**Kick-off: disinfection robot for cafés and restaurants**

We disinfect dining rooms under contract and build our own field equipment. Customers now want treatment while guests are seated, which our crews cannot give. We need a self-driving indoor robot that passes room air through enclosed UV-C light and mists empty seats with disinfectant. Cameras already in the room send it its jobs by wireless link. Volume is 50 a year.

- **Size:** within 560 x 560 mm on plan and 1,050 mm high. At most 60 kg ready to work, since two people load it into a van.
- **Duty:** 3 hours on a charge at an average 200 W.
- **Air:** at least 35 m³/h, each litre lit for at least 0.5 s. UV-C outside the body within the exempt group of IEC 62471.
- **Mist:** carry 2 litres; reach a seat 1 m away across a 750 mm table.
- **Floors:** tile, ramps to 7°, door strips to 8 mm. Travel at 0.8 m/s. It must not drive off a stair.
- **Stopping:** emergency stop to ISO 13850, 0.7 to 1.0 m above the floor. From top speed it stops within 0.3 m on the level, even if the supply fails, and then holds on the ramp. Staff must still be able to roll it away with a flat battery.
- **Guests:** a hand leaning anywhere on top with 150 N must not tip or damage it. Spilled drinks must not reach the electrics.
- **Dock:** it uses our existing charger, 29.4 V and 5 A. The charger has two sprung contacts, one above the other, 30 mm apart and centred 196 mm above the floor, with an infrared beacon between them. Allow 25 mm of sideways parking error.
- **Care:** site staff change the air filter and refill disinfectant without tools.

We are a light fabrication and assembly shop. Runs this short do not justify hard tooling, and we have no welder on staff.

**Design reasoning**

**Ramps and stopping decide the chassis**

I estimate 47 kg dry. With 2 litres aboard and an allowance for cables, I load everything at 52 kg, or 510 N. A 7° ramp takes 510 × sin 7° = 62 N, and rolling adds about 10 N.

The robot has to turn between tables, so two driven wheels stand on its middle line and it turns on the spot. Casters behind them only would be simplest. But braking at 118 N, with the mass centre some 260 mm up, gives 31 N·m. The weight would then have to sit 60 mm behind the axle, and I expect about 20 mm. So there are four casters, 157 mm ahead and behind.

With rigid mounts, the driven pair would hang in the air at the foot of a ramp, where the floor lies 157 × tan 3.5° = 10 mm below the casters' line. I spring the wheels, with 13 mm of travel each way. Each presses with about 91 N: 44 N from two springs, the rest the weight of wheel and carrier. More would improve grip but take weight off the casters, which must stay down under braking.

The ramp needs 72 N × 0.085 m = 6.1 N·m, or 3.1 per wheel. A gearmotor could be smaller, but only 101 mm lies between tyre and battery tunnel, and the suspension takes 40 of that. A direct-drive hub motor fits inside the 170 mm tyre, with 5 N·m rated and 12 peak. At 110 rpm it gives 0.98 m/s.

The wheel overhangs its two guide shafts by 71 mm. The floor's 91 N, less about 38 N of wheel weight acting 60 mm out, puts (91 × 71 − 38 × 60) / 57 = 73 N on the upper bushes and on the lower ones, 57 mm below. Plain sleeves at a friction of 0.15 would hold back 2 × 73 × 0.15 = 22 N, half of what the springs give. Ball bushes carry 37 N each, or 139 N with half the robot on one wheel, and are rated at 410. If one wheel takes half the robot, the C45 axle sees 255 N × 51 mm = 13 N·m at the clamp. Its flatted, bored section of about 640 mm³ works at 20 MPa.

A spring-applied 5 N·m brake sits on each axle and closes whenever its supply goes. Together they give 10 / 0.085 = 118 N, so 2.3 m/s² and 0.21 m from full speed. A sprung paddle in the stop button's panel opens both through Bowden cables, so a dead robot still rolls.

**Seeing chair legs and stairs**

A lidar on top would look over chairs. I put it at 265 mm, in a 36 mm slot between base and body. The body crosses that slot on four 20 mm posts behind the lidar. Four distance sensors look down through the slot and meet the floor about 340 mm beyond the casters' swivel axes, which is more than the stopping distance. Six sonars and a depth camera sit lower down. Nothing looks out level at table height, so the tables must be in the map. Guests move tables, so that need is missed: a second depth camera must watch that height, and its place and its window in the front shell have to be worked out.

**Light in the chamber, none in the room**

Open lamps are out with guests present. Two 18 W lamps stand in a folded aluminium duct, 197 x 133 mm inside, with 243 mm between the baffles. That is 6.4 litres, or 0.58 s at 40 m³/h. Two black baffles at each end overlap by 59 mm. A ray that slips through both openings runs so flat that it ends on a chamber wall before reaching a fan. A magnetic sensor cuts the lamps when the lid opens.

I estimate a loss of 140 Pa at 40 m³/h. One 120 mm axial fan stops at 100 Pa, so one pushes in and one draws out. The air leaves through the head. The nozzle sits there too, about 840 mm up, to clear a table. At 4 bar a 0.2 mm orifice passes 0.031 mm² × 28 m/s × 0.6, about 1.9 litres an hour, so a tank lasts an hour of actual spraying.

**Power**

Three hours at 200 W is 600 Wh. Seven lithium cells in series suit the charger's 29.4 V. At 28 Ah they hold 706 Wh, so I use 85%. The pack lies lowest and slides out to the rear. The stop button opens a two-channel relay that drops two contactors in series, lamps, fans, pump and the brakes' supply. Diodes keep the two charging strips dead off the dock.

**Fifty bodies without hard tooling**

Injection moulding is ruled out, and printing a 670 mm shell would mean gluing sections together. I vacuum form the skin from ABS, 3.5 mm thick. It splits at the sides with 2° of draft so that each half leaves an open tool. Small fittings with awkward shapes are printed in PA12: head, outlet, filter box, seam rests.

Without a welder, the frame is screwed together from 20 x 20 aluminium profile, and the air duct is riveted and sealed. The base plate is 5 mm laser-cut steel, for weight low down; deck and upper floor are 4 mm aluminium. Hubs and axles are turned, and both bush seats of a carrier are milled in one set-up so that they line up. Motors, brakes, casters, sensors, lamps, fans, pump and battery are bought.

**Building it and getting back in**

The base is closed with its deck, and the wheels are clamped on from below, where they also come out. The air unit is built on the bench. The upper frame bolts to the slot posts and takes pump, air unit and top deck. The front goes on as one piece with scoop and head, its tapered spigot finding the air hose. The rear shell follows on four screws.

Leads rise at two places, through grommets in deck and upper floor. The buttons hang from the frame, so no lead ties the rear shell. Each base cover parts at one plug. Tank and filter sit behind a door on hooks and magnets.

**Check against the memo**

- Size: met as drawn, 508 x 503 x 952 mm over the charging strips; with the casters further out and a bumper round the base, it has to be worked out again.
- Mass: met on estimate, 52 kg full; to be weighed.
- Run time: met by calculation for a new pack, at 85% of its charge. The dock's diodes keep it a little short of full, and ageing will use up the rest of the margin, so the pack must be replaced once it no longer gives 600 Wh.
- Air flow: 40 m³/h estimated with a filter due for changing; to be tested. Light time: above 0.5 s on average, even at 42 m³/h; the fastest streams are to be tested.
- UV-C outside: no direct path; to be measured.
- Mist: 2 litres met, with the tank filled almost to the brim; the 1 m reach is to be tested.
- Speed and ramp: met away from people, 0.98 m/s and 3.1 of 5 N·m, with a grip of 72 / 182 = 0.4. Near people the controller holds it to 0.3 m/s, below the 0.8 asked for. That is a miss, and I still have to ask whether you can work with it.
- Door strips: to be tested. From rest, 8 mm under the rear casters needs about 136 N, a grip of 0.75, so it should cross them moving. If it stops against one, the controller must back it off for a run-up, or the casters must be larger.
- Stopping: to be tested. It takes 0.21 m plus the brakes' closing time, if the tyres grip at 118 / 182 = 0.65, which wet tile may not give. If it doesn't, top speed must come down toward 0.8 m/s, or the springs must press harder. Holding on 7° is met on a dry ramp, 62 N against 118, with a grip of 62 / 182 = 0.34; a wet ramp is to be tested. Rolling by hand is met: some 25 N holds the paddle up, and about 10 N rolls the robot on the level.
- Stairs: missed in a turn, and to be tested on the straight. Driving straight on the level, it sees an edge in time; no sensor looks sideways for one in a turn, so the map must keep it clear. A map can be wrong: more sensors must look down through the slot on both flanks. A wider base can get into the beams, and casters further out come nearer to where they land, so the aim of all the sensors has to be worked out with the new base.
- Emergency stop: height met at 878 mm; the circuit still needs its ISO 13850 assessment.
- Hand load: pressed straight down on the level, it does not tip. At the rear edge, the casters' load centre moves 91 mm back, inside their 135. Missed on a 7° ramp: backing down, the centre moves about 162 mm; standing across it, about 140 mm sideways, and the casters stand only 125 mm out. They must touch the floor well beyond 162 and 140 mm, however they swivel; whether the base then stays within 560 mm has to be worked out. So has the travel of the driven wheels: with 22 mm of caster trail, the swivel axes stand at least 184 mm out, and the foot of a ramp lies 184 × tan 3.5° = 11 mm below the casters' line, close to the 13 mm there is. Skin strength is to be tested.
- Spills: the scoop's seam is sealed in front and lies on foam behind; to be tested.
- Dock: to be tested. The strips are plain for 26 mm each way, so at 25 mm off, the edge of a charger contact rides on a flush screw head. The strips must also stand out beyond the wider base and its bumper, or the bumper meets the charger first and stops the robot. The model still has them where they suit the narrower base without a bumper.
- Tool-free care: met. The door lifts off together with its hooks, the filter pulls out by its tab, and the tank lifts out of its 60 mm pocket with 75 mm free above it.
- Jobs by wireless link: computer and antenna are in the model; the connection to the room's cameras is to be tested.

There is no contact bumper. A pressure-sensitive edge round the base must open the stop circuit. At most (560 − 508) / 2 = 26 mm is left for it on each side, and the brakes need 210 mm from full speed, so near people the controller holds the robot to 0.3 m/s. From there they need 0.3² / (2 × 2.3) = 0.02 m, plus their closing time. The force of a bump has to be measured at both speeds.

I accept some weak spots. The top tray and shelf have no drain and must be wiped. Down a 7° ramp the brakes alone need 0.45 m from full speed, so the controller holds it to 0.8 m/s there, which brings that to 0.30 m. The pump is reached only with the rear shell off.

I don't accept how little braking in reverse leaves before the front casters lift: 31 N·m against an estimated 34. Casters that touch the floor at 162 mm instead of 135 add 328 N × 27 mm = 9 N·m, so this stays open until they are drawn.

**It can still tip, fall or hit a guest**

The model that follows still lacks the wider caster stance, the flank sensors, the second camera and the bumper. All four hold up its release.

design.py (build123d, millimetres) builds the pieces and their assembly, and ends with product, the parts list, where each made piece names the folder of its shop programs. Its other words: bodies: what moves as one, the first standing still; joins: how the copies of a body hold; joints: a tree, each at 0 in the pose drawn; holds_by: the pair that keeps a setting, or hand, or load; stops: copies that meet at the end of a range; couples: gears, screws, belts and cables; rolls: how it runs on the floor; springs: their two ends; cables: drawn only; order: each copy with the way it comes from, and how far; show: about six seconds of the product at work; along: threaded on before the wire is fixed; carries: the load of its use; yearly: how many are made in a year; spec: the ratings, loads, sizes and flows of such a product; drives: what moves each axis. Part 1 of 5:

FILE: design.py
"""AI disinfection service robot: a two-wheeled base with a lidar slot, and a body that blows UV-C treated air from its head."""

import functools
import math

from build123d import *


# Skin: a rounded square in plan that narrows upward
HALF_W, HALF_D, FULLNESS, TAPER = 254, 248, 3.15, 1.6
COVER_LOW, COVER_TOP, SHELL_LOW, HEIGHT = 50, 244, 280, 952
WALL, SEAM, GLUE = 3.5, 0.5, 0.15  # formed wall, gap at a seam, bond line
PRINT_PLAY, ROUTED_PLAY = 0.4, 0.6  # of a piece in a printed and in a routed opening
LEAN = 2  # draft of each half from the side seams
SILL_Z, SILL_W, SILL_RISE = 239, 16, 12  # the covers' rolled top edge runs on under the slot liner as a sill that sheds outward
SILL_PEAK = 1  # it rises so much toward the side seams, for draft
FRONT, BACK = -1, 1
SEAM_TAB, SEAM_TAB_Z = (28, 132, 3), [(395, FRONT), (531, BACK), (712, FRONT), (848, BACK), (160, FRONT)]  # height of each pair, and the half that it is bonded to

# Rim and scoop, seen from the side: top, crest, raked wall, knee, shelf
TOP_FALL, CROWN, CREST_R = 2, 14, 24
RAKE, KNEE_Z, KNEE_R, SHELF_FALL = 11, 697, 36, 13
RIM_R, RIM_W, BEAD_R, SCOOP_GAP = 7, 11, 6, 1
REST_IN, REST_H, REST_T, REST_X, REST_Z = 19, 14, 3, 150, 730  # angles all round under the rim carry the scoop and close its seam; they meet at this width and height
BEAD_SUNK = 1  # sealant lies so deep in the front of that seam
DISH, DISH_R, DISH_IN = 14, 40, 12
DRAW_TILT = 35  # the scoop leaves its tool up and forward, and the seam is cut that way

# Head: x across, y up the raked wall, z out of it
HEAD_R, HEAD_SUNK, HEAD_Z, HEAD_RUN = 73, 15, 831, 98
FACET, LEDGE, HEAD_EDGE_R, HEAD_BLEND = 10, 14, 3, 6
HEAD_LIP = 0.8  # the blend into the wall ends in an edge that can be printed
LIP_END, LIP_END_TURN = (75, -114), 36  # where the cove rises under that edge, it is trimmed off at this slant
OUTLET_Z, OUTLET_W, OUTLET_H = 873, 52, 40
NOTCH_D, NOTCH_Y = 20, 1
NOTCH_LAND = 1  # where the notch breaks through the ledge, the wall ends so thick
HEAD_WALL, HEAD_SCREWS = 3, [(-44, -14), (44, -14), (-30, -106), (30, -106)]
SLEEVE_FOOT, SLEEVE_FLOOR, NOZZLE_TIP, ORIFICE, NUT_POCKET = 12, 28, 55, 0.2, (13.4, 4.3)  # 1.9 litres an hour at 4 bar
HOSE_BORE, HOSE_WALL, HOSE_L, HOSE_GAP, HOSE_LEAD_IN, HOSE_GRIP, CLIP_Y = 50, 3, 42, 6, (8, 3), 1.2, 12  # the outlet's spigot stretches the hose, and needs no clip
OUTLET_HOLE, TUBE_HOLE = 54, 10  # in the scoop, behind the head

# Openings of the base covers
SONAR_Z, SONAR_X, SONAR_Y = 143, 125, -102
SONAR_HOLE, SONAR_FACE, SONAR_SUNK = 42, 25, 7
SONAR_D, SONAR_BACK, SONAR_PLUG = 26, 28, 20
CAMERA_Z, CAMERA_WINDOW, CAMERA_FACE = 77, (102, 32), (82, 19)
CAMERA, CAMERA_Y, CAMERA_HOLES = (90, 25), -236, 45  # further behind its bezel than the cover stands off the base plate
CONTACT_Z, CONTACT_WINDOW, CONTACT_R = 196, (100, 56), 8
STRIP, STRIP_PITCH, STRIP_HOLES, STRIP_SINK, STRIP_SEAT, CONTACT_BACK = (84, 14, 3), 30, 60, 6.8, 8, -8  # the strips are the robot's rearmost point
STRIP_SLEEVE, BEACON = (3.2, 6), (40, 9, 20)
HATCH, HATCH_R, HATCH_GAP, HATCH_SCREW_X, HATCH_SCREW_Z = (170, 102), 7, 1, 75, 140  # the battery slides out to the rear

# Back of the body
DOOR_W, DOOR_LOW, DOOR_TOP, DOOR_R, DOOR_GAP = 290, 355, 828, 25, 1.5
DOOR_Z = (DOOR_LOW + DOOR_TOP) / 2
HOOK_X, HOOK_DROP, MAGNET_IN, MAGNET, STRIKE = 104, 12, 13, (10, 3), (15, 1)  # the door stands on two hooks, and two magnets keep it shut
PULL_Z, PULL_HOLE = 790, 35
VENT, VENT_PITCH, VENT_COUNT = (50, 6), (58, 11), (3, 10)  # air inlet 166 x 105
BUTTON_X, BUTTON_Y, BUTTON_Z, BUTTON_HOLE = (62, -62, 23), 205, 878, 22.3  # stop, key, reset in IEC 60947-5-1 panel holes; at hand height, and sunk inside the robot's outline
BUTTON_WINDOW, BUTTON_R, BUTTON_SCREWS, BUTTON_SCREW_Y = (176, 56), 10, (170, 20), 182
RELEASE_X, RELEASE, RELEASE_WELL, RELEASE_HOLES, FERRULE_PITCH, FERRULE_L = -20, (52, 50, 28), (32, 46, 22), 42, 24, 6  # both brakes are off while its paddle is held up, with or without supply
PADDLE, PADDLE_PIVOT, PADDLE_ARM, PADDLE_SWING = (30, 24, 3), (18, -4), 9.5, 40  # it pulls the wires 6 mm, with some 25 N at its edge
SHELL_SCREW_X, SHELL_SCREW_UP, SHELL_HOLE, BLOCK_IN = (165, 125), 12, 6.5, 20.5  # lower and upper pair; the wide holes take up the scatter of a formed shell
COVER_BLOCK_Y, NOSE_BLOCK_X = (45, 145), 72  # the blocks beside the camera lead a bump into the base plate
COVER_SOCKETS, COVER_SOCKET, SOCKET_HOLES, SOCKET_EAR, PLUG_GRIP = [(0, -212), (-25, 195)], (24, 14, 20), 34, 2.5, 12  # all leads of a cover part at one plug under the deck
COVER_CLIP_X, CORNER_CLIP_X, COVER_CLIP_Z, CLIP_PAD = 88, 188, 196, 0.25

# Chassis levels, and the outline of its plates
BASE_T, PLATE_T, PLATE_Z, DECK_Z, FLOOR_Z = 5, 4, 49, 231, 284
PLATE_TOP, DECK_TOP, FLOOR_TOP = PLATE_Z + BASE_T, DECK_Z + PLATE_T, FLOOR_Z + PLATE_T
PLATE_IN, PLATE_EDGE = 7, 0.5  # inside the skin; chamfer of the base plate's cut edges
POST_D = 16
SLOT_POST_D, SLOT_PILOT, PILOT_H, SLOT_POSTS = 20, 11, 3, [(-175, -45), (175, -45), (-150, 135), (150, 135)]
RISERS, RISER_HOLE, RISER_BORE = [(-72, 128), (-115, 92)], 35, 28
DECK_WINDOW = (190, 120)
LINER_T, LINER_IN, LINER_SCREWS = 2.6, 6, [(-110, -160), (110, -160), (-40, 218), (40, 218)]
ISLAND_X, ISLAND_Y, ISLAND_R, ISLAND_DRAFT = 214, (-88, 195), (50, 110), 5  # hides posts and cables behind the lidar
SKIRT_IN, SKIRT_T, SKIRT_LOW = 11, 3, 31
LIDAR_Y, LIDAR_D, LIDAR_FOOT, LIDAR_H, LIDAR_HOLES, LIDAR_LEAD = -165, 76, 20, 41, 40, 22
LIDAR_KERB = (96, 6)  # formed in the liner, it keeps run-off out of the lidar's opening
CLIFF_IN, CLIFF_DIP, CLIFF_HOLE = 26, 45, 20  # four sensors look ahead and behind through the slot, at the floor in each caster's track and 350 beyond it
CLIFF, CLIFF_BACK, CLIFF_PEG, CLIFF_SCREW, CLIFF_FOOT = (24, 14, 12), 14, 44, 55, 6

# Hub motor: z runs outward along the axle from the middle of the tyre
TRACK, WHEEL_D, TYRE_W = 380, 170, 45
AXLE_Z = WHEEL_D / 2
HUB_D, HUB_LIP, HUB_FLOOR, HUB_END, HUB_NOSE, HUB_BOSS = 140, 146, 17, 30, 38, 42
ROTOR_D, ROTOR_Z, STATOR_D, SPIDER_Z = 124, (-13, 11), 110, (3, 8)
OUTER_BEARING, INNER_BEARING, SEAL = (15, 32, 9), (20, 32, 7), (20, 32, 7)  # 6002, 6804, DIN 3760 A
HUB_PCD, HUB_SCREWS, HUB_THREAD = 132, 6, 11
LID_T, LID_SPIGOT, LID_OUT, RING, BOSS_FLATS = 4, 3, -38, (50, 5), (38, 7)  # hub cover, encoder ring, and the flats that turn the brake disc
AXLE_END, AXLE_D, AXLE_FLATS, AXLE_BORE = -89, 20, 18, 12
CLAMP_END, COLLAR, COLLAR_D, STATOR_SEAT = -46, (-12, 1), 23, 20
KEY, KEY_Z, KEY_DEPTH = (6, 14), 9, 3.5  # DIN 6885 A
READER_R, READER_SCREWS = 29.5, (52, 73)
PRESS, JOURNAL, SLIP, END_FLOAT = 0.02, 0.01, 0.04, 0.2  # the turning outer rings are tight, the standing inner rings slide on the axle (g6); play of a sliding seat and between the bearings
BRAKE, BRAKE_DISC, BRAKE_PCD, BRAKE_SINK, BRAKE_FLANGE = (84, 16), (64, 4), 74, 4.5, 5  # 2 x 5 N m stop it in 0.2 m and hold it on 13 degrees
LEVER, LEVER_R, LEVER_Z, LEVER_SWING, CABLE_LUG = (10, 3), 70, -36, 5, (28, 36)  # the brake's hand release, and the lugs that take a conduit from either side
BOWDEN, BOWDEN_WIRE, BOWDEN_R = 4, 1.2, 35  # conduit, wire and least bend radius

# Suspension
GUIDE_X, GUIDE_Y, GUIDE_D, TRAVEL = 119, 35, 12, 13
CARRIER, CLAMP_GAP, CLAMP_SCREWS, CLAMP_THREAD, CAP = (40, 100, 90), 1, (24, 30), 16, (42, 20)
BUSH_D, BUSH_L, BUMP, SPRING_SEAT = 21, 30, (11.5, 20), (27, 3)  # LM12 ball bushes, rubber stops
CARRIER_LOW = AXLE_Z + CLAMP_GAP
SPRING_Z = CARRIER_LOW + CARRIER[2] - SPRING_SEAT[1]
SPRING_D, SPRING_WIRE, SPRING_COILS, SPRING_FREE = 26, 1.8, 7, 78  # 1.1 N/mm, 22 N as fitted: each wheel presses with 91 N, and the casters keep enough weight to stay down under the brakes
WELL_X, WELL_Y, DROP_X, DROP_Y, BRAKE_WELL = (157, 217), 86, (96, 224), 24, (137, 45)  # the wheel comes out downward with its axle and brake

# Casters and their brackets
CASTER_X, CASTER_Y, CASTER_D, CASTER_W, CASTER_H, CASTER_TRAIL = 125, 157, 75, 25, 100, 22  # as far fore and aft as they can swivel beside the battery
CASTER_PLATE, CASTER_HOLES, CASTER_T, CASTER_RACE, CASTER_HUB, CASTER_ROOM = (77, 67), (61.5, 51.5), 2.5, (50, 9), 32, 62
BRACKET_T, BRACKET_EDGE, BRACKET_POSTS = 5, 10, [(74, 206), (200, 106), (84, 96)]  # a deck post stands on each of the first two
BRACKET_TOP = CASTER_H + BRACKET_T

# Supply and drive electrics
THIN, SHEET = 1.5, 2  # sheet thicknesses
BATTERY, BATTERY_Y, BATTERY_PLAY, BATTERY_SOCKET = (124, 240, 90), 20, 1, (30, 66)
STRAP_T, STRAP_END, STRAP_Y, STRAP_FOOT, STRAP_SCREWS = 3, 86, (-125, 148), 160, (156, 130)
STRAP_LEG, STRAP_TOP = BATTERY[0] / 2 + BATTERY_PLAY, PLATE_TOP + BATTERY[2] + 2 * BATTERY_PLAY + STRAP_T
END_STOP, END_STOP_SCREWS, PAD, PAD_T, PAD_SET = (100, 30, 32), (60, 19), (60, 20), 6, 4  # the pad free and squeezed
LEAD_CLIP, LEAD_CLIP_H, LEAD_CLIP_Z = 16, 8, 135  # foot of a cable clip, height of its axis, its place on the strap
MOTOR_LEAD, ENCODER_LEAD, LEAD_LOOPS = 7, 3, (62, -30)  # the slack loop of each
DRIVER, DRIVER_HOLES, DRIVER_Y = (97, 150, 31), (60, 140), 45
CONTACTOR_X, CONTACTOR_Y, CONTACTOR_TURN, CONTACTOR, STUD_PITCH, STUD_H = 24, -170, 45, (42, 56), 20, 8
FUSE_Y, FUSE, EAR_PITCH = 134, (48, 22, 20), 60
RESISTOR_AT, RESISTOR, RESISTOR_L, RESISTOR_HOLES = (115, -72), (27, 14, 14), 49, (18.3, 19.8)
BOARD_T, STANDOFF_H, STANDOFF_STUD = 1.6, 10, 4
POWER_BOARD, POWER_HOLES, POWER_Y = (140, 84), (104, 56), -80
POWER_SOCKETS = {"supply": (24, -33), "converter": (-4, -33), "driver": (-24, -34), "pack": (-39, -34), "dock": (14, 34), "rear sonars": (38, 34), "key": (-12, 34), "power riser": (-36, 33), "signal riser": (-62, 0),
                 "front sonars": (63, -12)}
CONTROL_BOARD, CONTROL_HOLES, CONTROL_X = (100, 110), (90, 100), 44
CONTROL_SOCKETS = {"power riser": (-26, 47), "signal riser": (0, 48), "lid": (20, 48), "level": (31, 48), "left lamp": (43, 33), "right lamp": (43, 17), "pump": (43, 1), "inlet fan": (43, -15), "outlet fan": (43, -31),
                   "computer": (-44, 21), "cliff": (-44, 36), "converter": (-43, -2), "relay": (14, -48), "contactor": (-13, -8.5)}
POWER_PEGS, CONTROL_PEGS = {"converter": (4, 0), "power riser": (3, 0)}, {"converter": (5, 90), "relay": (6, 0), "power riser": (3, 0), "pump": (2, 90)}  # pins and turn of each JST VH socket
VH_PITCH, VH_PEG, VH_PEG_D = 3.96, (1.5, 3.4), 1.45  # JST VH: its polarising peg stands beside the first pin
CONVERTER, CONVERTER_AT, CONVERTER_HOLES, CONVERTER_FOOT = (74, 74, 32), (-175, 65), 86, 4
TRAY, TRAY_Y, DAMPER, DAMPER_PITCH = (296, 124), -82, 15, (278, 104)
TRAY_TOP = FLOOR_TOP + DAMPER + SHEET
COMPUTER, COMPUTER_X, COMPUTER_HOLES = (110, 110, 46), -73, 90
RELAY, RELAY_X, RELAY_HOLES = (22.5, 96, 100), 115, 108
PUMP_AT, PUMP_HOLES, PUMP_FOOT, PUMP_H, PUMP_PORTS = (168, 68), 52, 6, 48, [(-11, -26), (11, -26)]
PORT_D, PORT_PITCH, PORT_DEPTH, FITTING_THREAD, FITTING_H, TUBE, TUBE_IN = 9.73, 0.907, 8, 6, 16.7, 4, 15  # G1/8, and push-in fittings for the tube
DRIP_TRAY, PUMP_PAD, DRAIN, DRAIN_SPIGOT, DRAIN_TUBE = (76, 98, 14), 8, (144, 56), (4, 6.4, 14), 8  # leaks run down to the ground, past the electrics
SPRAY_WALL = 100  # round the pump's head, toward the electronics
SPLASH_W, SPLASH_Y, SPLASH_LIP, SPLASH_SCREW_Y = 310, (-148, -21), 14, -85

# Frame of 20 x 20 profile, groove 5
BAR, GROOVE, GROOVE_LIP, GROOVE_DEEP, GROOVE_W, BAR_CORE, END_THREAD = 20, 5, 1.8, 6.35, 11, 4.2, 16
RAIL_SEAT_D, RAIL_SEAT_DEEP = 10, 6.5  # counterbore that lets a rail screw's head down to the profile's core
FRAME_X, FRAME_FRONT, FRAME_BACK, FRONT_RAIL_Y, CROSS_Y = 112, -160, 138, -138, 2
FRONT_UPRIGHT, REAR_UPRIGHT, LOWER_CROSS, UPPER_CROSS, CROSS_HOLE_IN = 300, 620, 474, 456, 9
RAIL_Z, TOP_Z = FLOOR_TOP + FRONT_UPRIGHT + BAR / 2, FLOOR_TOP + REAR_UPRIGHT
SIDE_RAIL, FRONT_RAIL = FRAME_BACK - FRAME_FRONT, 2 * FRAME_X - BAR
LOWER_CROSS_Z, UPPER_CROSS_Z = FLOOR_TOP + BAR / 2, RAIL_Z + BAR
TOP_T, TOP_W, TOP_Y, TOP_TAB, TOP_NOTCH, SCOOP_SCREW_X, SCOOP_SCREW_Z = 3, 280, (-8, 200), 30, 96, 80, 888
ANTENNA_AT, UPRIGHT_CLIP_Z = (-85, 60), (450, 760)

# Air unit: 6.4 litres are lit, for 0.6 s at 40 m3/h
DUCT_X, DUCT_FRONT, DUCT_LOW, DUCT_TOP, DUCT_FLANGE = 100, 15, 350, 806, 122
DUCT_BACK = FRAME_BACK + BAR / 2 + THIN
DUCT_Y = (DUCT_FRONT + THIN + DUCT_BACK) / 2
DUCT_DEPTH = DUCT_BACK - DUCT_FRONT - THIN - 0.2
DUCT_FLOOR, BAFFLE_Z, BAFFLE_DEPTH, BAFFLE_LIP, SEAL_LIP = 366, (494, 516, 761, 783), 96, 16, 12
RIVET_DROP, RIVET_Y, RIVET_HOLE = 10, (-48, 14), 3.3
PANEL_T, PANEL_TOP, PANEL_SCREWS, LID_TOP, LID_SCREWS = 3, 486.5, (364, 474), 820, (502, 578, 688, 794)
FAN, FAN_T, FAN_HOLES, FAN_BORE, FAN_HUB, FAN_BLADES, INLET_Z = 120, 25, 105, 116, 42, 7, 424
GASKET_T, GASKET_SET, SPACER, LID_SPACER = 3, 2, (4.3, 8), (5.3, 10)  # foam, free and squeezed down to its spacers
FILTER, FILTER_SEAT, FILTER_BOX, PRINT_WALL, FAN_FLANGE = (162, 120, 20), 24, 36, 2.5, 4
FILTER_BAND, FILTER_GAP, FILTER_TAB = 5, 2.25, (30, 40, 0.6)  # width of the foam band, the gap that it fills, and a tab to pull by
HOOD_H, HOOD_TOP_D = 70, 84
LAMP_X, LAMP_Z, LAMP_L, LAMP_OFF, LAMP_TUBE, LAMP_PITCH = 45, 540, 217, 20, 17.5, 20  # 2G11, 18 W
HOLDER_H, HOLDER_HOLES, LAMP_CLIP_Z, LAMP_LEAD_HOLE = 20, 36, 715, 8
BALLAST, BALLAST_X, BALLAST_Z, BALLAST_HOLES = (42, 96, 26), 70, 430, 106
SWITCH_X, SWITCH_Y, SWITCH_HOLES, SWITCH_T = 79, 128, 16, 6.4  # the lid's magnet lies 4 from its face
TANK, TANK_Z, TANK_CAP_X = (170, 60, 220), 512, 45
POCKET_H, POCKET_BACK, POCKET_PLAY, POCKET_SCREWS, LEVEL, LEVEL_Z = 60, 4, 0.5, (120, 82), (28, 17), 22

# Holes for screws: clearance (ISO 273 medium) and self-clinching nuts
CLEAR = {3: 3.4, 4: 4.5, 5: 5.5, 6: 6.6, 8: 9}
CLINCH = {3: (4.2, 6.3, 1.5), 4: (5.4, 7.9, 2)}
PITCH = {3: 0.5, 4: 0.7, 5: 0.8, 6: 1, 8: 1.25}
INSERT_L = 8

UP, DOWN, FORE, AFT, RIGHT, LEFT = (0, 0, 1), (0, 0, -1), (0, -1, 0), (0, 1, 0), (1, 0, 0), (-1, 0, 0)
SIDES = (-1, 1)
CUT = Mode.SUBTRACT


def sin(degrees):
    return math.sin(math.radians(degrees))


def cos(degrees):
    return math.cos(math.radians(degrees))


def tan(degrees):
    return math.tan(math.radians(degrees))


def at(x=0, y=0, z=0, way=UP, x_dir=None):
    """A place whose z axis points that way."""
    return Plane((x, y, z), x_dir or (AFT if way[0] else RIGHT), way).location


def grid(wide, deep, x=0, y=0):
    """The four corners of a rectangle about x, y."""
    return [(x + i * wide / 2, y + j * deep / 2) for j in SIDES for i in SIDES]


def rod(d, z0, z1, mode=Mode.ADD):
    """Feature: a cylinder on the z axis."""
    with Locations((0, 0, (z0 + z1) / 2)):
        Cylinder(d / 2, abs(z1 - z0), mode=mode)


def block(x, y, z, mode=Mode.ADD):
    """Feature: a box; each size is a span (from, to), or a width about 0."""
    spans = [v if isinstance(v, tuple) else (-v / 2, v / 2) for v in (x, y, z)]
    with Locations(tuple(sum(s) / 2 for s in spans)):
        Box(*(abs(b - a) for a, b in spans), mode=mode)


def holes(d, spots, plane=Plane.XY, reach=10):
    """Feature: holes square to a plane, so far to each side of it."""
    with Locations(*[plane.location * Location(spot) for spot in spots]):
        Cylinder(d / 2, 2 * reach, mode=CUT)


def socket(key, top, depth):
    """Feature: a hexagon socket."""
    with Locations((0, 0, top)):
        add(Solid.extrude(Face(Wire.make_polygon([(key / 2 / cos(30) * cos(a), key / 2 / cos(30) * sin(a)) for a in range(0, 360, 60)])), (0, 0, -depth)), mode=CUT)


def rims(part, *circles):
    """The circular edges of these (diameter, z)."""
    return [e for e in part.edges().filter_by(GeomType.CIRCLE) if any(abs(2 * e.radius - d) < 0.1 and abs(e.arc_center.Z - z) < 0.01 for d, z in circles)]


def folded(plane, t, *corners):
    """Section of bent sheet, t thick to the left of the corners, with inside radii of t."""
    path = [Vector(c) for c in corners]
    left = [Vector(0, 0, 1).cross(b - a).normalized() for a, b in zip(path, path[1:])]
    far = [p + (a if a == b else a + b) * t for p, a, b in zip(path, [left[0], *left], [*left, left[-1]])]
    with BuildSketch() as section:
        with BuildLine():
            Polyline(*path, *far[::-1], close=True)
        make_face()
        for k in range(1, len(path) - 1):
            inner, outer = (far[k], path[k]) if left[k - 1].cross(left[k]).Z > 0 else (path[k], far[k])
            fillet(section.vertices().sort_by_distance(inner)[0], t)
            fillet(section.vertices().sort_by_distance(outer)[0], 2 * t)
    face = section.face()
    return plane * (face if face.normal_at().Z > 0 else -face)


# ---------------------------------------------------------------- Skin

DRAW = Vector(0, -sin(DRAW_TILT), cos(DRAW_TILT))
CREST = Vector(-CROWN, HEIGHT - CROWN * tan(TOP_FALL)) + Vector(sin(TOP_FALL), -cos(TOP_FALL)) * CREST_R


def taper(z):
    return (z - COVER_LOW) * tan(TAPER)


@functools.cache
def footprint(half):
    """Outline at the foot of the covers, drafted for the FRONT or the BACK half, or for both (0)."""
    points = []
    for turn in range(0, 360, 3):
        reach = (abs(sin(turn) / HALF_W) ** FULLNESS + abs(cos(turn) / HALF_D) ** FULLNESS) ** (-1 / FULLNESS)
        x, y = -reach * sin(turn), reach * cos(turn)
        points.append(Vector(x * (1 - tan(LEAN) * (half * y if half else math.hypot(y, CROWN)) / HALF_W), y))
    return Edge.make_spline(points, periodic=True)


@functools.cache
def plan(z, inset, half, peak=0):
    """Outline of the skin at that height, so far inside; it may rise to a peak at the side seams."""
    foot, spots = footprint(half), [(k / 32 + (0.5 if half == BACK else 0)) % 1 for k in range(32)]
    return Edge.make_spline([foot @ s + Vector(UP).cross(foot % s) * (inset + taper(z)) + (0, 0, z + peak * (1 - half * (foot @ s).Y / HALF_D) ** 4) for s in spots], parameters=[k / 32 for k in range(33)], periodic=True)


@functools.cache
def skin(low, high, inset, half):
    return Solid.make_loft([Wire([plan(z, inset, half)]) for z in (low, high)], ruled=True)


@functools.cache
def on_skin(z, x=None, y=None, side=FRONT, inset=0):
    """Plane on the front or back at x, or on a flank at y: its y axis points up and its z axis out."""
    outline = plan(z, inset, side if y is None else FRONT if y < 0 else BACK)
    ray = Axis((x, 0, z), (0, side, 0)) if y is None else Axis((0, y, z), (side, 0, 0))
    spot = max((Vector(v) for v in outline.intersect(ray).vertices()), key=lambda p: p.dot(ray.direction))
    along = outline.tangent_at(spot)
    return Plane(spot, along, along.cross(Vector(UP)) * cos(TAPER) + Vector(0, 0, sin(TAPER)))


def level(plane):
    """The level place at a plane on the skin: y points inward and z up."""
    return Plane(plane.origin, plane.x_dir, UP).location


def rake_y(z, depth=0):
    """Where the raked wall stands at that height, so deep behind the rim."""
    return CREST.X - (CREST_R - depth) / cos(RAKE) - (CREST.Y - z) * tan(RAKE)


@functools.cache
def under_rim(depth, half):
    """All that lies under the rim's side view, so deep below it. Each half of the shell rises to the seam; the scoop is crowned there."""
    top, wall, shelf = Vector(-sin(TOP_FALL), cos(TOP_FALL)), Vector(-cos(RAKE), sin(RAKE)), Vector(-sin(SHELF_FALL), cos(SHELF_FALL))
    knee = Vector(rake_y(KNEE_Z), KNEE_Z) + (wall + shelf) * (KNEE_R / (1 + wall.dot(shelf)))
    crest_r, knee_r, far = CREST_R - depth, KNEE_R + depth, 300
    crown, lip = CREST + top * crest_r, knee - shelf * knee_r
    front, behind = lip + Vector(-shelf.Y, shelf.X) * 200, Vector(-crown.X, crown.Y)
    back = (far, crown.Y + (far - crown.X if half == FRONT else behind.X - far) * tan(TOP_FALL))
    with BuildPart() as body:
        with BuildSketch(Plane.YZ):
            with BuildLine():
                if half == BACK:
                    Polyline((-far, crown.Y + (far + behind.X) * tan(TOP_FALL)), (-far, 0), (far, 0), back, close=True)
                else:
                    Polyline(lip, front, (front.X, 0), (far, 0), back, crown if half else behind)
                    if not half:
                        RadiusArc(behind, crown, crown.X / sin(TOP_FALL))
                    RadiusArc(crown, CREST + wall * crest_r, -crest_r)
                    Line(CREST + wall * crest_r, knee - wall * knee_r)
                    RadiusArc(knee - wall * knee_r, lip, knee_r)
            make_face()
        extrude(amount=far, both=True)
    return body.part


def rim_edges(part):
    """Where the skin meets the rim's side view."""
    flank = part.faces().filter_by(GeomType.BSPLINE).sort_by(SortBy.AREA)[-1]
    return [e for e in flank.edges() if all(KNEE_Z - 90 < (e @ s).Z < HEIGHT + 20 for s in (0, 0.5, 1))]


@functools.cache
def hull(inset, half):
    """The body of one half of the shell with its rolled rim, running past the seam."""
    with BuildPart() as body:
        add(skin(SHELL_LOW - 80, HEIGHT + 70, inset, half))
        add(under_rim(inset, half), mode=Mode.INTERSECT)
        fillet(rim_edges(body.part), RIM_R - inset)
    return body.part


@functools.cache
def dish(under):
    """The hollow of the scoop: top tray, back wall and shelf, with a cove all round."""
    with BuildPart() as hollow:
        add(skin(KNEE_Z - 140, HEIGHT + 110, DISH_IN - under, 0))
        add(under_rim(DISH + under, 0), mode=CUT)
        fillet(rim_edges(hollow.part), DISH_R + under)
    return hollow.part


@functools.cache
def seam_loop(inset):
    """The seam between shell and scoop, on the rim."""
    return Wire(rim_edges(skin(SHELL_LOW, HEIGHT + 70, inset, 0) & under_rim(0, 0)))


@functools.cache
def seam_line(inset):
    """The same, seen along the scoop's draw."""
    return Edge.make_spline([(p := seam_loop(inset) @ (k / 90)) - DRAW * (p.dot(DRAW) - 800) for k in range(90)], periodic=True)


@functools.cache
def seam_prism(inset):
    return Solid.extrude(Face(Wire([seam_line(inset)])), DRAW * -400)


@functools.cache
def scoop_body(under):
    with BuildPart() as body:
        add(skin(KNEE_Z - 160, HEIGHT + 50, -30, 0))
        add(under_rim(under, 0), mode=Mode.INTERSECT)
        add(dish(under), mode=CUT)
        if not under:
            plain = [e for f in body.faces() if f.geom_type != GeomType.BSPLINE for e in f.edges()]
            coves = body.faces().filter_by(GeomType.BSPLINE).sort_by(SortBy.AREA)[:-1]
            fillet([e for f in coves for e in f.edges() if e in plain and under_rim(1, 0).distance_to(e @ 0.5) > 0.5], BEAD_R)
    return body.part


def half_room(half, low, high):
    """Feature: keeps one side of the seam, between two heights."""
    block(600, (half * SEAM / 2, half * 300), (low, high), Mode.INTERSECT)


def shell(half):
    with BuildPart() as wall:
        add(hull(0, half))
        half_room(half, SHELL_LOW, HEIGHT + 10)
        add(seam_prism(RIM_W) & skin(KNEE_Z - 100, HEIGHT + 50, WALL + 1, 0), mode=CUT)
        add(hull(WALL, half), mode=CUT)
    return wall.part


@functools.cache
def cover_body(inset, half):
    """The body of one base cover with its rolled top edge and sill, running past the seam."""
    knee, run = SILL_Z + inset * (tan(SILL_RISE) - 1 / cos(SILL_RISE)), 90
    top = knee + SILL_PEAK + run * tan(SILL_RISE)
    sections = plan(COVER_LOW - 110, inset, half), plan(knee, inset, half, SILL_PEAK), plan(top, inset + run, half).rotate(Axis((0, 0, top), RIGHT), -half * LEAN / 2)
    with BuildPart() as body:
        add(Solid.make_loft([Wire([edge]) for edge in sections], ruled=True))
        fillet(body.edges().sort_by_distance((0, half * HALF_D, knee))[0], RIM_R - inset)
    return body.part


def cover(half):
    with BuildPart() as wall:
        add(cover_body(0, half))
        half_room(half, COVER_LOW, SHELL_LOW)
        extrude(plate_outline(COVER_TOP, SILL_W), amount=SHELL_LOW, mode=CUT)
        add(cover_body(WALL, half), mode=CUT)
    return wall.part


def across(z, half):
    """An upright plane through the seam, facing the front or the back, about that height."""
    return Plane((0, 0, z), (-half, 0, 0), (0, half, 0))


HEAD = Plane((0, rake_y(HEAD_Z, DISH), HEAD_Z), RIGHT, (0, -cos(RAKE), sin(RAKE)))
OUTLET = Plane((0, rake_y(OUTLET_Z, DISH - FACET), OUTLET_Z), RIGHT, FORE)
FRONT_SONARS = [on_skin(SONAR_Z, y=SONAR_Y, side=1), on_skin(SONAR_Z, SONAR_X), on_skin(SONAR_Z, -SONAR_X), on_skin(SONAR_Z, y=SONAR_Y, side=-1)]
REAR_SONARS = [on_skin(SONAR_Z, s * SONAR_X, side=BACK) for s in SIDES]
BEZEL, CONTACTS, DOOR = on_skin(CAMERA_Z, 0), on_skin(CONTACT_Z, 0, side=BACK), on_skin(DOOR_Z, 0, side=BACK)
PULL = on_skin(PULL_Z, 0, side=BACK)
DOOR_HOOKS = [level(on_skin(DOOR_LOW - DOOR_GAP, s * HOOK_X, side=BACK)) for s in SIDES]
DOOR_MAGNETS = [on_skin(DOOR_TOP - MAGNET_IN, s * HOOK_X, side=BACK) for s in SIDES]
SHELL_SCREWS = [on_skin(z + WALL * sin(TAPER), s * x, side=BACK) for x, z in zip(SHELL_SCREW_X, (FLOOR_TOP + SHELL_SCREW_UP, TOP_Z - SHELL_SCREW_UP)) for s in SIDES]
HATCH_SCREWS = [on_skin(z + WALL * sin(TAPER), s * HATCH_SCREW_X, side=BACK) for z in (PLATE_TOP + SHELL_SCREW_UP, HATCH_SCREW_Z) for s in SIDES]
SHELL_BLOCKS, HATCH_BLOCKS = ([level(p.offset(-WALL)) for p in screws] for screws in (SHELL_SCREWS, HATCH_SCREWS[:2]))
COVER_BLOCKS = [level(on_skin(PLATE_TOP, y=half * y, side=s, inset=WALL)) for half in (FRONT, BACK) for y in COVER_BLOCK_Y for s in SIDES] + [level(on_skin(PLATE_TOP, s * NOSE_BLOCK_X, inset=WALL)) for s in SIDES]
CLIFFS = [Location(on_skin(FLOOR_TOP, s * CASTER_X, side=half).origin, 90 + 90 * half) for half in (FRONT, BACK) for s in SIDES]
NOTCH, NOTCH_Z = (HATCH[0] + 2 * HATCH_GAP, HATCH[1] + 2 * HATCH_R + 2 * HATCH_GAP), COVER_LOW + HATCH[1] / 2 - HATCH_R  # its lower corners lie under the cover's edge


def inward(places, depth):
    """The spots in plan that lie so far inside these level places."""
    return [tuple((p * Pos(0, depth)).position)[:2] for p in places]


SHELL_BLOCK_HOLES, HATCH_BLOCK_HOLES, COVER_BLOCK_HOLES = (inward(places, BLOCK_IN) for places in (SHELL_BLOCKS, HATCH_BLOCKS, COVER_BLOCKS))


def make_front_shell():
    return shell(FRONT)


def make_rear_shell():
    with BuildPart() as rear:
        add(shell(BACK))
        with BuildSketch(across(DOOR_Z, BACK)):  # service opening
            RectangleRounded(DOOR_W + 2 * DOOR_GAP, DOOR_TOP - DOOR_LOW + 2 * DOOR_GAP, DOOR_R + DOOR_GAP)
        extrude(amount=300, mode=CUT)
        with BuildSketch(across(BUTTON_Z, BACK)):  # buttons, key switch and brake release
            RectangleRounded(*BUTTON_WINDOW, BUTTON_R)
        extrude(amount=300, mode=CUT)
        with Locations(*SHELL_SCREWS):
            Cylinder(SHELL_HOLE / 2, 20, mode=CUT)
    return rear.part


def make_door():
    """Service door with the air inlet"""
    with BuildPart() as door:
        with BuildSketch(DOOR):
            RectangleRounded(DOOR_W, DOOR_TOP - DOOR_LOW, DOOR_R)
            with Locations((0, INLET_Z - DOOR_Z)), GridLocations(*VENT_PITCH, *VENT_COUNT):
                SlotOverall(*VENT, mode=CUT)
        extrude(amount=30, both=True)
        add(skin(SHELL_LOW, HEIGHT, 0, BACK), mode=Mode.INTERSECT)
        add(skin(SHELL_LOW, HEIGHT, WALL, BACK), mode=CUT)
        with Locations(PULL):
            Cylinder(PULL_HOLE / 2, 20, mode=CUT)
    return door.part


def make_scoop():
    with BuildPart() as scoop:
        add(scoop_body(0))
        add(seam_prism(RIM_W + SCOOP_GAP), mode=Mode.INTERSECT)
        add(scoop_body(WALL), mode=CUT)
        holes(CLEAR[4], HEAD_SCREWS, HEAD)
        holes(TUBE_HOLE, [(0, NOTCH_Y)], HEAD)
        holes(OUTLET_HOLE, [(0, 0)], OUTLET, 25)
    return scoop.part


def make_front_cover():
    with BuildPart() as front:
        add(cover(FRONT))
        with Locations(*FRONT_SONARS):
            Cylinder(SONAR_HOLE / 2, 20, mode=CUT)
        with BuildSketch(across(CAMERA_Z, FRONT)):
            SlotOverall(*CAMERA_WINDOW)
        extrude(amount=300, mode=CUT)
    return front.part


def make_rear_cover():
    with BuildPart() as rear:
        add(cover(BACK))
        with Locations(*REAR_SONARS):
            Cylinder(SONAR_HOLE / 2, 20, mode=CUT)
        with BuildSketch(across(CONTACT_Z, BACK)):  # charging contacts
            RectangleRounded(*CONTACT_WINDOW, CONTACT_R)
        extrude(amount=300, mode=CUT)
        with BuildSketch(across(NOTCH_Z, BACK)):  # battery hatch
            RectangleRounded(*NOTCH, HATCH_R + HATCH_GAP)
        extrude(amount=300, mode=CUT)
    return rear.part


def make_battery_hatch():
    with BuildPart() as hatch:
        with BuildSketch(across(NOTCH_Z, BACK)):
            RectangleRounded(NOTCH[0] - 2 * HATCH_GAP, NOTCH[1] - 2 * HATCH_GAP, HATCH_R)
        extrude(amount=300)
        add(cover(BACK), mode=Mode.INTERSECT)
        with Locations(*HATCH_SCREWS):
            Cylinder(SHELL_HOLE / 2, 20, mode=CUT)
    return hatch.part


def plate_outline(z, inset):
    """Sixteen arcs that follow the skin at that height, so far inside."""
    spots = [plan(z, inset, 0) @ (k / 32) - (0, 0, z) for k in range(32)]
    with BuildSketch() as outline:
        with BuildLine():
            for k in range(0, 32, 2):
                ThreePointArc(spots[k - 2], spots[k - 1], spots[k])
        make_face()
    return outline.sketch


def island_outline(inset, z=0):
    with BuildSketch(Plane.XY.offset(z)) as outline:
        with Locations((0, sum(ISLAND_Y) / 2)):
            Rectangle(2 * (ISLAND_X - inset), ISLAND_Y[1] - ISLAND_Y[0] - 2 * inset)
        fillet(outline.vertices().group_by(Axis.Y)[0], ISLAND_R[0] - inset)
        fillet(outline.vertices().group_by(Axis.Y)[-1], ISLAND_R[1] - inset)
    return outline.sketch


def island(under):
    """The liner's upper face as a solid, or what lies so far under it."""
    foot, top, kerb_d, kerb_h = LINER_T - under, ISLAND_H - under, LIDAR_KERB[0] - 2 * under * tan(22.5), LIDAR_KERB[1]
    with BuildPart() as body:
        block(560, 560, (foot - 10, foot))
        loft([island_outline(under + (z - LINER_T) * tan(ISLAND_DRAFT), z) for z in (foot, top)], ruled=True)
        fillet(body.faces().sort_by(Axis.Z)[-1].edges(), 7 - under)
        fillet(body.faces().filter_by(Plane.XY).sort_by(Axis.Z)[1].inner_wires()[0].edges(), 3 + under)
        with Locations((0, LIDAR_Y, foot + kerb_h / 2)):
            Cone(kerb_d / 2 + kerb_h, kerb_d / 2, kerb_h)
        fillet(rims(body.part, (kerb_d, foot + kerb_h)), 7 - under)
        fillet(rims(body.part, (kerb_d + 2 * kerb_h, foot)), 3 + under)
    return body.part


CORNERS = [(i, j) for j in SIDES for i in SIDES]
DECK_POSTS, SHORT_POSTS = ([(i * x, j * y) for i, j in CORNERS for x, y in spots] for spots in (BRACKET_POSTS[:2], BRACKET_POSTS[2:]))
LINER_Z = DECK_TOP + STANDOFF_H  # its brim laps over the covers' sills and touches neither
ISLAND_H = SHELL_LOW - LINER_Z
LINER_HOLES = [(LIDAR_D + 4, [(0, LIDAR_Y)], LINER_T), (CLEAR[3], LINER_SCREWS, LINER_T), (SLOT_POST_D + 3, SLOT_POSTS, ISLAND_H), (RISER_HOLE + 5, RISERS, ISLAND_H), (DRAIN_TUBE + 5, [DRAIN], ISLAND_H)]


def make_slot_liner():
    with BuildPart() as liner:
        add(island(0))
        add(island(LINER_T), mode=CUT)
        extrude(plate_outline(LINER_Z, LINER_IN), amount=60, mode=Mode.INTERSECT)
        for d, spots, z in LINER_HOLES:
            holes(d, spots, Plane.XY.offset(z))
    return liner.part


# ---------------------------------------------------------------- Head


@functools.cache
def capsule(under):
    """The head with its facet and ledge, or the room so far under its face."""
    with BuildPart() as body:
        with BuildSketch(Plane((0, -HEAD_RUN / 2, -HEAD_SUNK), DOWN, RIGHT)):
            SlotCenterToCenter(HEAD_RUN, 2 * (HEAD_R - under), rotation=90)
            split(bisect_by=Plane.YZ)
        revolve(axis=Axis((0, 0, -HEAD_SUNK), AFT))
        with BuildSketch(Plane.YZ) as step:
            Polygon((LEDGE - under, FACET - under), (100, FACET - under), (100, FACET + 70), (LEDGE - under - 70 * tan(RAKE), FACET + 70), align=None)
            fillet(step.vertices().sort_by_distance((LEDGE, FACET))[0], 2 * HEAD_EDGE_R + under)
        extrude(amount=100, both=True, mode=CUT)
        if not under:
            fillet([e for e in body.edges() if (e @ 0.5).Z > FACET - 1 and (e @ 0.5).Y > 1 and abs(((e @ 0.5) - Vector(0, 0, -HEAD_SUNK)).length - HEAD_R) < 0.01], HEAD_EDGE_R)
    return body.part


def make_head():
    with BuildPart() as inside:  # bosses for the screws, and the socket of the nozzle's sleeve
        with Locations(*HEAD_SCREWS):
            rod(11, -1, HEAD_R)
        with Locations((0, NOTCH_Y)):
            rod(NOTCH_D + 2 * HEAD_WALL, SLEEVE_FOOT - NUT_POCKET[1] - 2, HEAD_R)
    with BuildPart() as head:
        add(capsule(0))
        with BuildSketch(Plane.XY.offset(HEAD_LIP)), Locations((0, -HEAD_RUN / 2)):
            SlotCenterToCenter(HEAD_RUN, 2 * (HEAD_R + HEAD_BLEND - 2), rotation=90)
        extrude(amount=-2)
        fillet(head.faces().filter_by(Plane.XY).sort_by_distance((HEAD_R, 0, 2 * HEAD_LIP))[0].inner_wires()[0].edges(), HEAD_BLEND)
        for s in SIDES:
            with Locations(Location((s * LIP_END[0], LIP_END[1], 0), -s * LIP_END_TURN)):
                block((0, s * 10), 60, 20, CUT)
        add(capsule(HEAD_WALL) - inside.part, mode=CUT)
        add(Pos(0, 0.6) * HEAD.to_local_coords(dish(0)), mode=Mode.INTERSECT)
        with BuildSketch(Plane(HEAD.location.inverse() * OUTLET.location)):
            Ellipse(OUTLET_W / 2, OUTLET_H / 2)
        extrude(amount=8, both=True, mode=CUT)
        with Locations((0, NOTCH_Y)):
            rod(NOTCH_D, SLEEVE_FOOT, HEAD_R, CUT)
            rod(CLEAR[8], 0, SLEEVE_FOOT, CUT)
            socket(NUT_POCKET[0], SLEEVE_FOOT, NUT_POCKET[1])  # holds the nut, so that the nozzle unscrews from the front
        with BuildSketch(Plane.XZ.offset(-NOTCH_Y)), Locations((0, FACET + (LEDGE - NOTCH_Y - NOTCH_LAND) / tan(RAKE))):  # the notch's mouth in the ledge
            Ellipse(NOTCH_D / 2, NOTCH_D / 2 / tan(RAKE))
        extrude(amount=-LEDGE, mode=CUT)
        holes(5, HEAD_SCREWS, reach=INSERT_L + 3)
    return head.part


def make_outlet():
    """Black mouth of the air path, with vanes, and the spigot for the hose."""
    facet, wall, end = Plane((0, 0, 0), RIGHT, (0, sin(RAKE), cos(RAKE))), 1.5, OUTLET.origin.Y + HOSE_GAP / 2
    w, h, r = (OUTLET_W - PRINT_PLAY) / 2, (OUTLET_H - PRINT_PLAY) / 2, (HOSE_BORE + HOSE_GRIP) / 2
    with BuildPart() as outlet:
        with BuildSketch():  # flange, bonded behind the facet
            Ellipse(w + 3, h + 3)
        extrude(amount=10, both=True)
        split(bisect_by=facet.offset(-HEAD_WALL - 0.1), keep=Keep.BOTTOM)
        split(bisect_by=facet.offset(-HEAD_WALL - 2))
        for less, mode in ((0, Mode.ADD), (wall, CUT)):
            with BuildSketch(Plane.XY.offset(-10)):
                Ellipse(w - less, h - less)
            extrude(amount=20, mode=mode)
            with BuildSketch(Plane.XY.offset(-10)):
                Ellipse(w - less, h - less)
            with BuildSketch(Plane.XY.offset(-20)):
                Circle(r - less)
            loft(mode=mode)
            rod(2 * (r - less), end + HOSE_LEAD_IN[0], -20, mode)
            with Locations((0, 0, end + HOSE_LEAD_IN[0] / 2)):  # this cone finds the hose as the front goes on
                Cone(r - less - HOSE_LEAD_IN[1], r - less, HOSE_LEAD_IN[0], mode=mode)
        with BuildSketch(Plane.XY.offset(-9.5)):  # finger guard
            with GridLocations(7, 0, 6, 1):
                Rectangle(1, OUTLET_H)
            Ellipse(w - wall / 2, h - wall / 2, mode=Mode.INTERSECT)
        extrude(amount=4)
        split(bisect_by=facet, keep=Keep.BOTTOM)
    return outlet.part


def make_nozzle_sleeve():
    with BuildPart() as sleeve:
        rod(NOTCH_D - PRINT_PLAY, SLEEVE_FOOT, HEAD_R)
        chamfer(sleeve.edges().group_by(Axis.Z)[0], 0.5)
        add(Pos(0, -NOTCH_Y) * capsule(0), mode=Mode.INTERSECT)
        rod(NOTCH_D - 3, SLEEVE_FLOOR, HEAD_R, CUT)
        rod(8 + PRINT_PLAY, 0, SLEEVE_FLOOR, CUT)
        block(13, (0, NOTCH_D), (SLEEVE_FLOOR, HEAD_R), CUT)  # open toward the ledge, where the wall would run out
    return sleeve.part


# ---------------------------------------------------------------- Printed fittings of the skin


def make_sonar_cup():
    with BuildPart() as cup:
        rod(SONAR_HOLE - ROUTED_PLAY, -WALL - 2, -0.2)
        rod(SONAR_HOLE + 7, -SONAR_SUNK, -WALL - 1.6)  # flange
        with BuildSketch(Plane.XY.offset(-SONAR_SUNK)):  # two ears seat on the wall, which is straight from top to bottom
            RectangleRounded(12, SONAR_HOLE + 16, 3)
        extrude(amount=SONAR_SUNK - WALL - GLUE)
        rod(SONAR_D + 5, -18, -SONAR_SUNK)
        with Locations((0, 0, -SONAR_SUNK / 2 + 0.4)):
            Cone(SONAR_FACE / 2, SONAR_HOLE / 2 - 1, SONAR_SUNK - 1.2, mode=CUT)
        rod(SONAR_FACE, -SONAR_SUNK, 0, CUT)
        rod(SONAR_D + PRINT_PLAY, -18, -SONAR_SUNK, CUT)
        chamfer(rims(cup.part, (SONAR_D + PRINT_PLAY, -18)), 0.6)
    return cup.part


def make_camera_bezel():
    with BuildPart() as bezel:
        with BuildSketch(Plane.XY.offset(-0.2)):
            SlotOverall(CAMERA_WINDOW[0] - ROUTED_PLAY, CAMERA_WINDOW[1] - ROUTED_PLAY)
        extrude(amount=-WALL - 1)
        with BuildSketch(Plane.XY.offset(-WALL - 0.8)):  # flange
            SlotOverall(CAMERA_WINDOW[0] + 7, CAMERA_WINDOW[1] + 7)
        extrude(amount=-2)
        with BuildSketch(Plane.XY.offset(-0.2)):
            SlotOverall(CAMERA_WINDOW[0] - 2.5, CAMERA_WINDOW[1] - 2.5)
        with BuildSketch(Plane.XY.offset(-WALL - 1.6)):
            SlotOverall(*CAMERA_FACE)
        loft(mode=CUT)
        with BuildSketch():
            SlotOverall(*CAMERA_FACE)
        extrude(amount=-10, mode=CUT)
    return bezel.part


STRIP_SCREWS = grid(STRIP_HOLES, STRIP_PITCH)


def make_contact_block():
    """Insulator of the two charging strips, with the beacon receiver between them"""
    wide, high = CONTACT_WINDOW[0] - ROUTED_PLAY, CONTACT_WINDOW[1] - ROUTED_PLAY
    with BuildPart() as insulator:
        with BuildSketch(Plane.XY.offset(CONTACT_BACK)):
            RectangleRounded(wide, high, CONTACT_R)
        extrude(amount=STRIP_SEAT + 1 - CONTACT_BACK)
        chamfer(insulator.edges().group_by(Axis.Z)[-1], 1)
        with BuildSketch(Plane.XY.offset(CONTACT_BACK)):
            RectangleRounded(CONTACT_WINDOW[0] + 10, CONTACT_WINDOW[1] + 10, CONTACT_R + 5)
        extrude(amount=-WALL - 0.8 - CONTACT_BACK)
        with BuildSketch(Plane.XY.offset(CONTACT_BACK)):  # hollow behind, but for bosses
            RectangleRounded(wide - 6, high - 6, CONTACT_R - 3)
            Rectangle(BEACON[0] + 6, BEACON[1] + 6, mode=CUT)
            with Locations(*STRIP_SCREWS):
                Circle(5.5, mode=CUT)
        extrude(amount=STRIP_SEAT - 3 - CONTACT_BACK, mode=CUT)
        with BuildSketch(Plane.XY.offset(STRIP_SEAT)), GridLocations(0, STRIP_PITCH, 1, 2):
            SlotOverall(STRIP[0] + 0.6, STRIP[1] + 0.6)
        extrude(amount=2, mode=CUT)
        block(BEACON[0] + PRINT_PLAY, BEACON[1] + PRINT_PLAY, (CONTACT_BACK, STRIP_SEAT - 1), CUT)
        block(BEACON[0] - 4, BEACON[1] - 2, (0, STRIP_SEAT + 1), CUT)
        holes(STRIP_SLEEVE[1] + PRINT_PLAY, STRIP_SCREWS)
    return insulator.part


def make_contact_strip():
    """Meets the dock's sprung contacts"""
    with BuildPart() as strip:
        with BuildSketch():
            SlotOverall(*STRIP[:2])
        extrude(amount=STRIP[2])
        with Locations((0, 0, STRIP[2])), GridLocations(STRIP_HOLES, 0, 2, 1):
            CounterSinkHole(CLEAR[3] / 2, STRIP_SINK / 2, counter_sink_angle=90)
    return strip.part

def make_cover_block():
    """Screwed to the base plate, and then bonded to the cover where it stands"""
    with BuildPart() as bracket:
        with BuildSketch(Plane.YZ):
            Polygon((0, 0), (BLOCK_IN + 6, 0), (BLOCK_IN + 6, 13), (14, 13), (6, 34), (0, 34), align=None)
        extrude(amount=13, both=True)
        with Locations(Location((0, 180 + GLUE, 0), (-TAPER, 0, 0))):
            Cylinder(180, 120, mode=Mode.INTERSECT)
        holes(5, [(0, BLOCK_IN)], reach=INSERT_L + 2)
    return bracket.part


def shell_block(way):
    """Stands on a plate (1) or hangs under the top deck (-1); the rear shell or the hatch is screwed to its nose."""
    with BuildPart() as post:
        block(18, (4, BLOCK_IN + 6), (-way * SHELL_SCREW_UP, way * 9))
        fillet(post.edges().filter_by(Axis.Z), 3)
        with Locations(at(way=(0, -cos(TAPER), sin(TAPER)))):
            rod(11, -6, -0.04)
            rod(5, -INSERT_L - 3, 0, CUT)
        with Locations((0, BLOCK_IN, -way * SHELL_SCREW_UP)):
            rod(5, 0, way * (INSERT_L + 2), CUT)
    return post.part


def make_lower_shell_block():
    return shell_block(1)


def make_upper_shell_block():
    return shell_block(-1)


def make_hatch_lug():
    """Screwed to the hatch, and then bonded behind the edge of the notch"""
    with BuildPart() as lug:
        with BuildSketch(Plane.XY.offset(-WALL - GLUE)):
            with Locations((0, 15)):
                RectangleRounded(20, 46, 5)
        extrude(amount=-4)
        rod(11, -WALL - INSERT_L - 2, -WALL - 0.04)
        rod(5, -20, 0, CUT)
    return lug.part


STRIKE_Z = -WALL - GLUE - STRIKE[1]


def make_door_lug():
    """Bonded behind the top of the service opening; it holds a magnet, and the door shuts on it"""
    with BuildPart() as lug:
        with BuildSketch(Plane.XY.offset(-WALL - GLUE)):
            with Locations((0, 15)):
                RectangleRounded(22, 48, 5)
        extrude(amount=-6)
        block(22, (-10, MAGNET_IN + DOOR_GAP), (STRIKE_Z, 0), CUT)
        rod(MAGNET[0] + 0.3, STRIKE_Z - MAGNET[1], 0, CUT)
    return lug.part


def make_door_hook():
    """Bonded inside the door; its step stands on the sill, and its tongue reaches down behind it"""
    face, step, high = WALL + GLUE, DOOR_GAP - 0.3, 32
    top = face + high * tan(TAPER)
    with BuildPart() as hook:
        with BuildSketch(Plane.YZ):
            Polygon((1, 0), (face + 0.2, 0), (face + 0.2, 4 - HOOK_DROP), (face + 2, -HOOK_DROP), (face + 4, -HOOK_DROP), (top + 4, high), (top, high), (face + step * tan(TAPER), step), (1, step), align=None)
        extrude(amount=10, both=True)
    return hook.part


def make_door_pull():
    """A cup that a finger hooks into"""
    with BuildPart() as pull:
        rod(PULL_HOLE - ROUTED_PLAY, -WALL - 1, -0.2)
        rod(PULL_HOLE + 10, -WALL - 17, -WALL - GLUE)
        rod(PULL_HOLE - 5, -WALL - 3, 0, CUT)
        rod(PULL_HOLE + 6, -WALL - 15, -WALL - 2.5, CUT)
        fillet(rims(pull.part, (PULL_HOLE - 5, -0.2), (PULL_HOLE - 5, -WALL - 2.5)), 1)
    return pull.part


BUTTON_SPOTS = grid(*BUTTON_SCREWS, 0, BUTTON_SCREW_Y)
RELEASE_AT, RELEASE_SPOTS = at(RELEASE_X, BUTTON_Y - WALL, BUTTON_Z, AFT, LEFT), [(s * RELEASE_HOLES / 2, 0) for s in SIDES]


def make_button_panel():
    """Hangs under the top deck behind the rear shell's window, so that no lead ties the shell"""
    face, back, nose = across(BUTTON_Z, BACK).offset(BUTTON_Y), BUTTON_Y - WALL, BUTTON_SCREW_Y - BUTTON_SCREWS[1] / 2 - 7
    with BuildPart() as panel:
        with BuildSketch(face.offset(-WALL)):
            RectangleRounded(BUTTON_WINDOW[0] + 2 * PRINT_WALL, BUTTON_WINDOW[1] + 2 * PRINT_WALL, BUTTON_R + PRINT_WALL)
        extrude(amount=40)
        add(skin(SHELL_LOW, HEIGHT, WALL + 1, BACK), mode=Mode.INTERSECT)
        with BuildSketch(*[Plane.YZ.offset(s * BUTTON_SCREWS[0] / 2) for s in SIDES]):  # ribs
            Polygon((back, TOP_Z), (nose, TOP_Z), (nose, TOP_Z - 12), (back, TOP_Z - 52), align=None)
        extrude(amount=6, both=True)
        with BuildSketch(face):
            RectangleRounded(*BUTTON_WINDOW, BUTTON_R)
        extrude(amount=40, mode=CUT)
        holes(BUTTON_HOLE, [(-x, 0) for x in BUTTON_X], face, WALL)
        with BuildSketch(RELEASE_AT):
            RectangleRounded(*RELEASE_WELL[:2], 1)
        extrude(amount=WALL, mode=CUT)
        holes(CLEAR[4], RELEASE_SPOTS, Plane(RELEASE_AT), WALL)
        holes(5, BUTTON_SPOTS, Plane.XY.offset(TOP_Z), INSERT_L + 2)
    return panel.part


def make_seam_tab():
    """Bonded inside one half at the side seam, it laps under the other; the halves take turns"""
    half, long, t = SEAM_TAB[0] / 2, SEAM_TAB[1], SEAM_TAB[2]
    side = [(half - 3, -GLUE - (half - 3) * tan(LEAN)), (half, -t + 1), (half, -t - GLUE)]  # with a lead-in
    with BuildPart() as tab:
        with BuildSketch(Plane.XZ):
            Polygon((0, -GLUE), *[(-x, z) for x, z in side], *side[::-1], align=None)
        extrude(amount=long / 2, both=True)
    return tab.part


def rim_rest(half, x, z=(KNEE_Z - 90, HEIGHT)):
    """An angle bonded under the rim of that half, within these spans. The scoop's edge is bonded to its free leg in front, and lies on foam at the back"""
    face, step = WALL + GLUE, GASKET_SET if half == BACK else 0
    with BuildPart() as rest:
        block(x, (half * SEAM / 2, half * HALF_D), z)
        add(hull(face, 0), mode=Mode.INTERSECT)
        add(skin(SHELL_LOW, HEIGHT + 70, REST_IN, 0), mode=CUT)
        add(under_rim(face + REST_H, 0), mode=CUT)
        add(skin(SHELL_LOW, HEIGHT + 70, face + REST_T, 0) & under_rim(face + REST_T + step, 0), mode=CUT)
        if step:
            add(skin(TOP_Z, HEIGHT + 70, RIM_W, 0) - under_rim(WALL + step, 0), mode=CUT)
    return rest.part


def make_front_rim_rest():
    return rim_rest(FRONT, 2 * REST_X)


def make_rear_rim_rest():
    return rim_rest(BACK, 2 * REST_X)


def make_right_shelf_rest():
    return rim_rest(FRONT, (REST_X + GLUE, HALF_W), (KNEE_Z - 90, REST_Z))


def make_left_shelf_rest():
    return mirror(make_right_shelf_rest(), Plane.YZ)


def make_right_rim_rest():
    return rim_rest(FRONT, (REST_X, HALF_W), (REST_Z + GLUE, HEIGHT))


def make_left_rim_rest():
    return mirror(make_right_rim_rest(), Plane.YZ)


def make_right_corner_rest():
    return rim_rest(BACK, (REST_X + GLUE, HALF_W))


def make_left_corner_rest():
    return mirror(make_right_corner_rest(), Plane.YZ)


def make_rim_seal():
    """Foam tape on the rear shell's rests; the scoop squeezes it by a third"""
    with BuildPart() as tape:
        block(2 * HALF_W, (-SEAM / 2, HALF_D), (TOP_Z, HEIGHT))
        add(under_rim(WALL + GASKET_SET - GASKET_T, 0), mode=Mode.INTERSECT)
        add(under_rim(WALL + GASKET_SET, 0), mode=CUT)
        add(skin(TOP_Z, HEIGHT + 70, RIM_W, 0), mode=Mode.INTERSECT)
        add(skin(TOP_Z, HEIGHT + 70, REST_IN, 0), mode=CUT)
    return tape.part


def make_rim_bead():
    """Sealant between front shell and scoop"""
    with BuildPart() as bead:
        block(2 * HALF_W, (-HALF_D, -SEAM / 2), (KNEE_Z - 90, HEIGHT))
        add(under_rim(BEAD_SUNK, 0), mode=Mode.INTERSECT)
        add(under_rim(WALL + GLUE, 0), mode=CUT)
        add(seam_prism(RIM_W), mode=Mode.INTERSECT)
        add(seam_prism(RIM_W + SCOOP_GAP), mode=CUT)
    return bead.part


CLIFF_BEAM = at(0, CLIFF_IN, 0, (0, cos(CLIFF_DIP), sin(CLIFF_DIP)))  # z runs up the beam from the upper floor


def make_cliff_holder():
    """Stands on the upper floor, with y inward from the skin"""
    wide, high, long = CLIFF[0] + PRINT_PLAY, CLIFF[1] + PRINT_PLAY, CLIFF_BACK + CLIFF[2] - 3
    with BuildPart() as holder:
        with Locations(CLIFF_BEAM):
            block(wide + 4, high + 4, (-10, long))
        split(bisect_by=Plane.XY)
        block(12, (CLIFF_IN + 10, CLIFF_SCREW + 5), (0, CLIFF_FOOT))
        with Locations((0, CLIFF_PEG)):
            rod(4, -3, 0)
        with Locations(CLIFF_BEAM):
            block(wide, high, (CLIFF_BACK, 40), CUT)
            block(wide - 4, high - 3, (-10, CLIFF_BACK), CUT)
        holes(CLEAR[4], [(0, CLIFF_SCREW)])
    return holder.part


SIDE_BLOCKS = [(LOWER_CROSS / 2 - CROSS_HOLE_IN, LOWER_CROSS_Z), (UPPER_CROSS / 2 - CROSS_HOLE_IN, UPPER_CROSS_Z)]


def make_right_side_block():
    """Screwed to a cross rail, and then bonded to the front shell where it stands"""
    x, z = SIDE_BLOCKS[0]
    with BuildPart() as bracket:
        with BuildSketch(Plane.XY.offset(-9)):
            Polygon((-8, 0), (-8, -14), (7, -40), (20, -40), (20, 0), align=None)
        extrude(amount=30)
        add(Pos(-x, BAR / 2 - CROSS_Y, -z) * skin(SHELL_LOW, HEIGHT, WALL + GLUE, FRONT), mode=Mode.INTERSECT)
        holes(6, [(0, 0)], Plane.XZ, INSERT_L + 4)
    return bracket.part


def make_left_side_block():
    return mirror(make_right_side_block(), Plane.YZ)
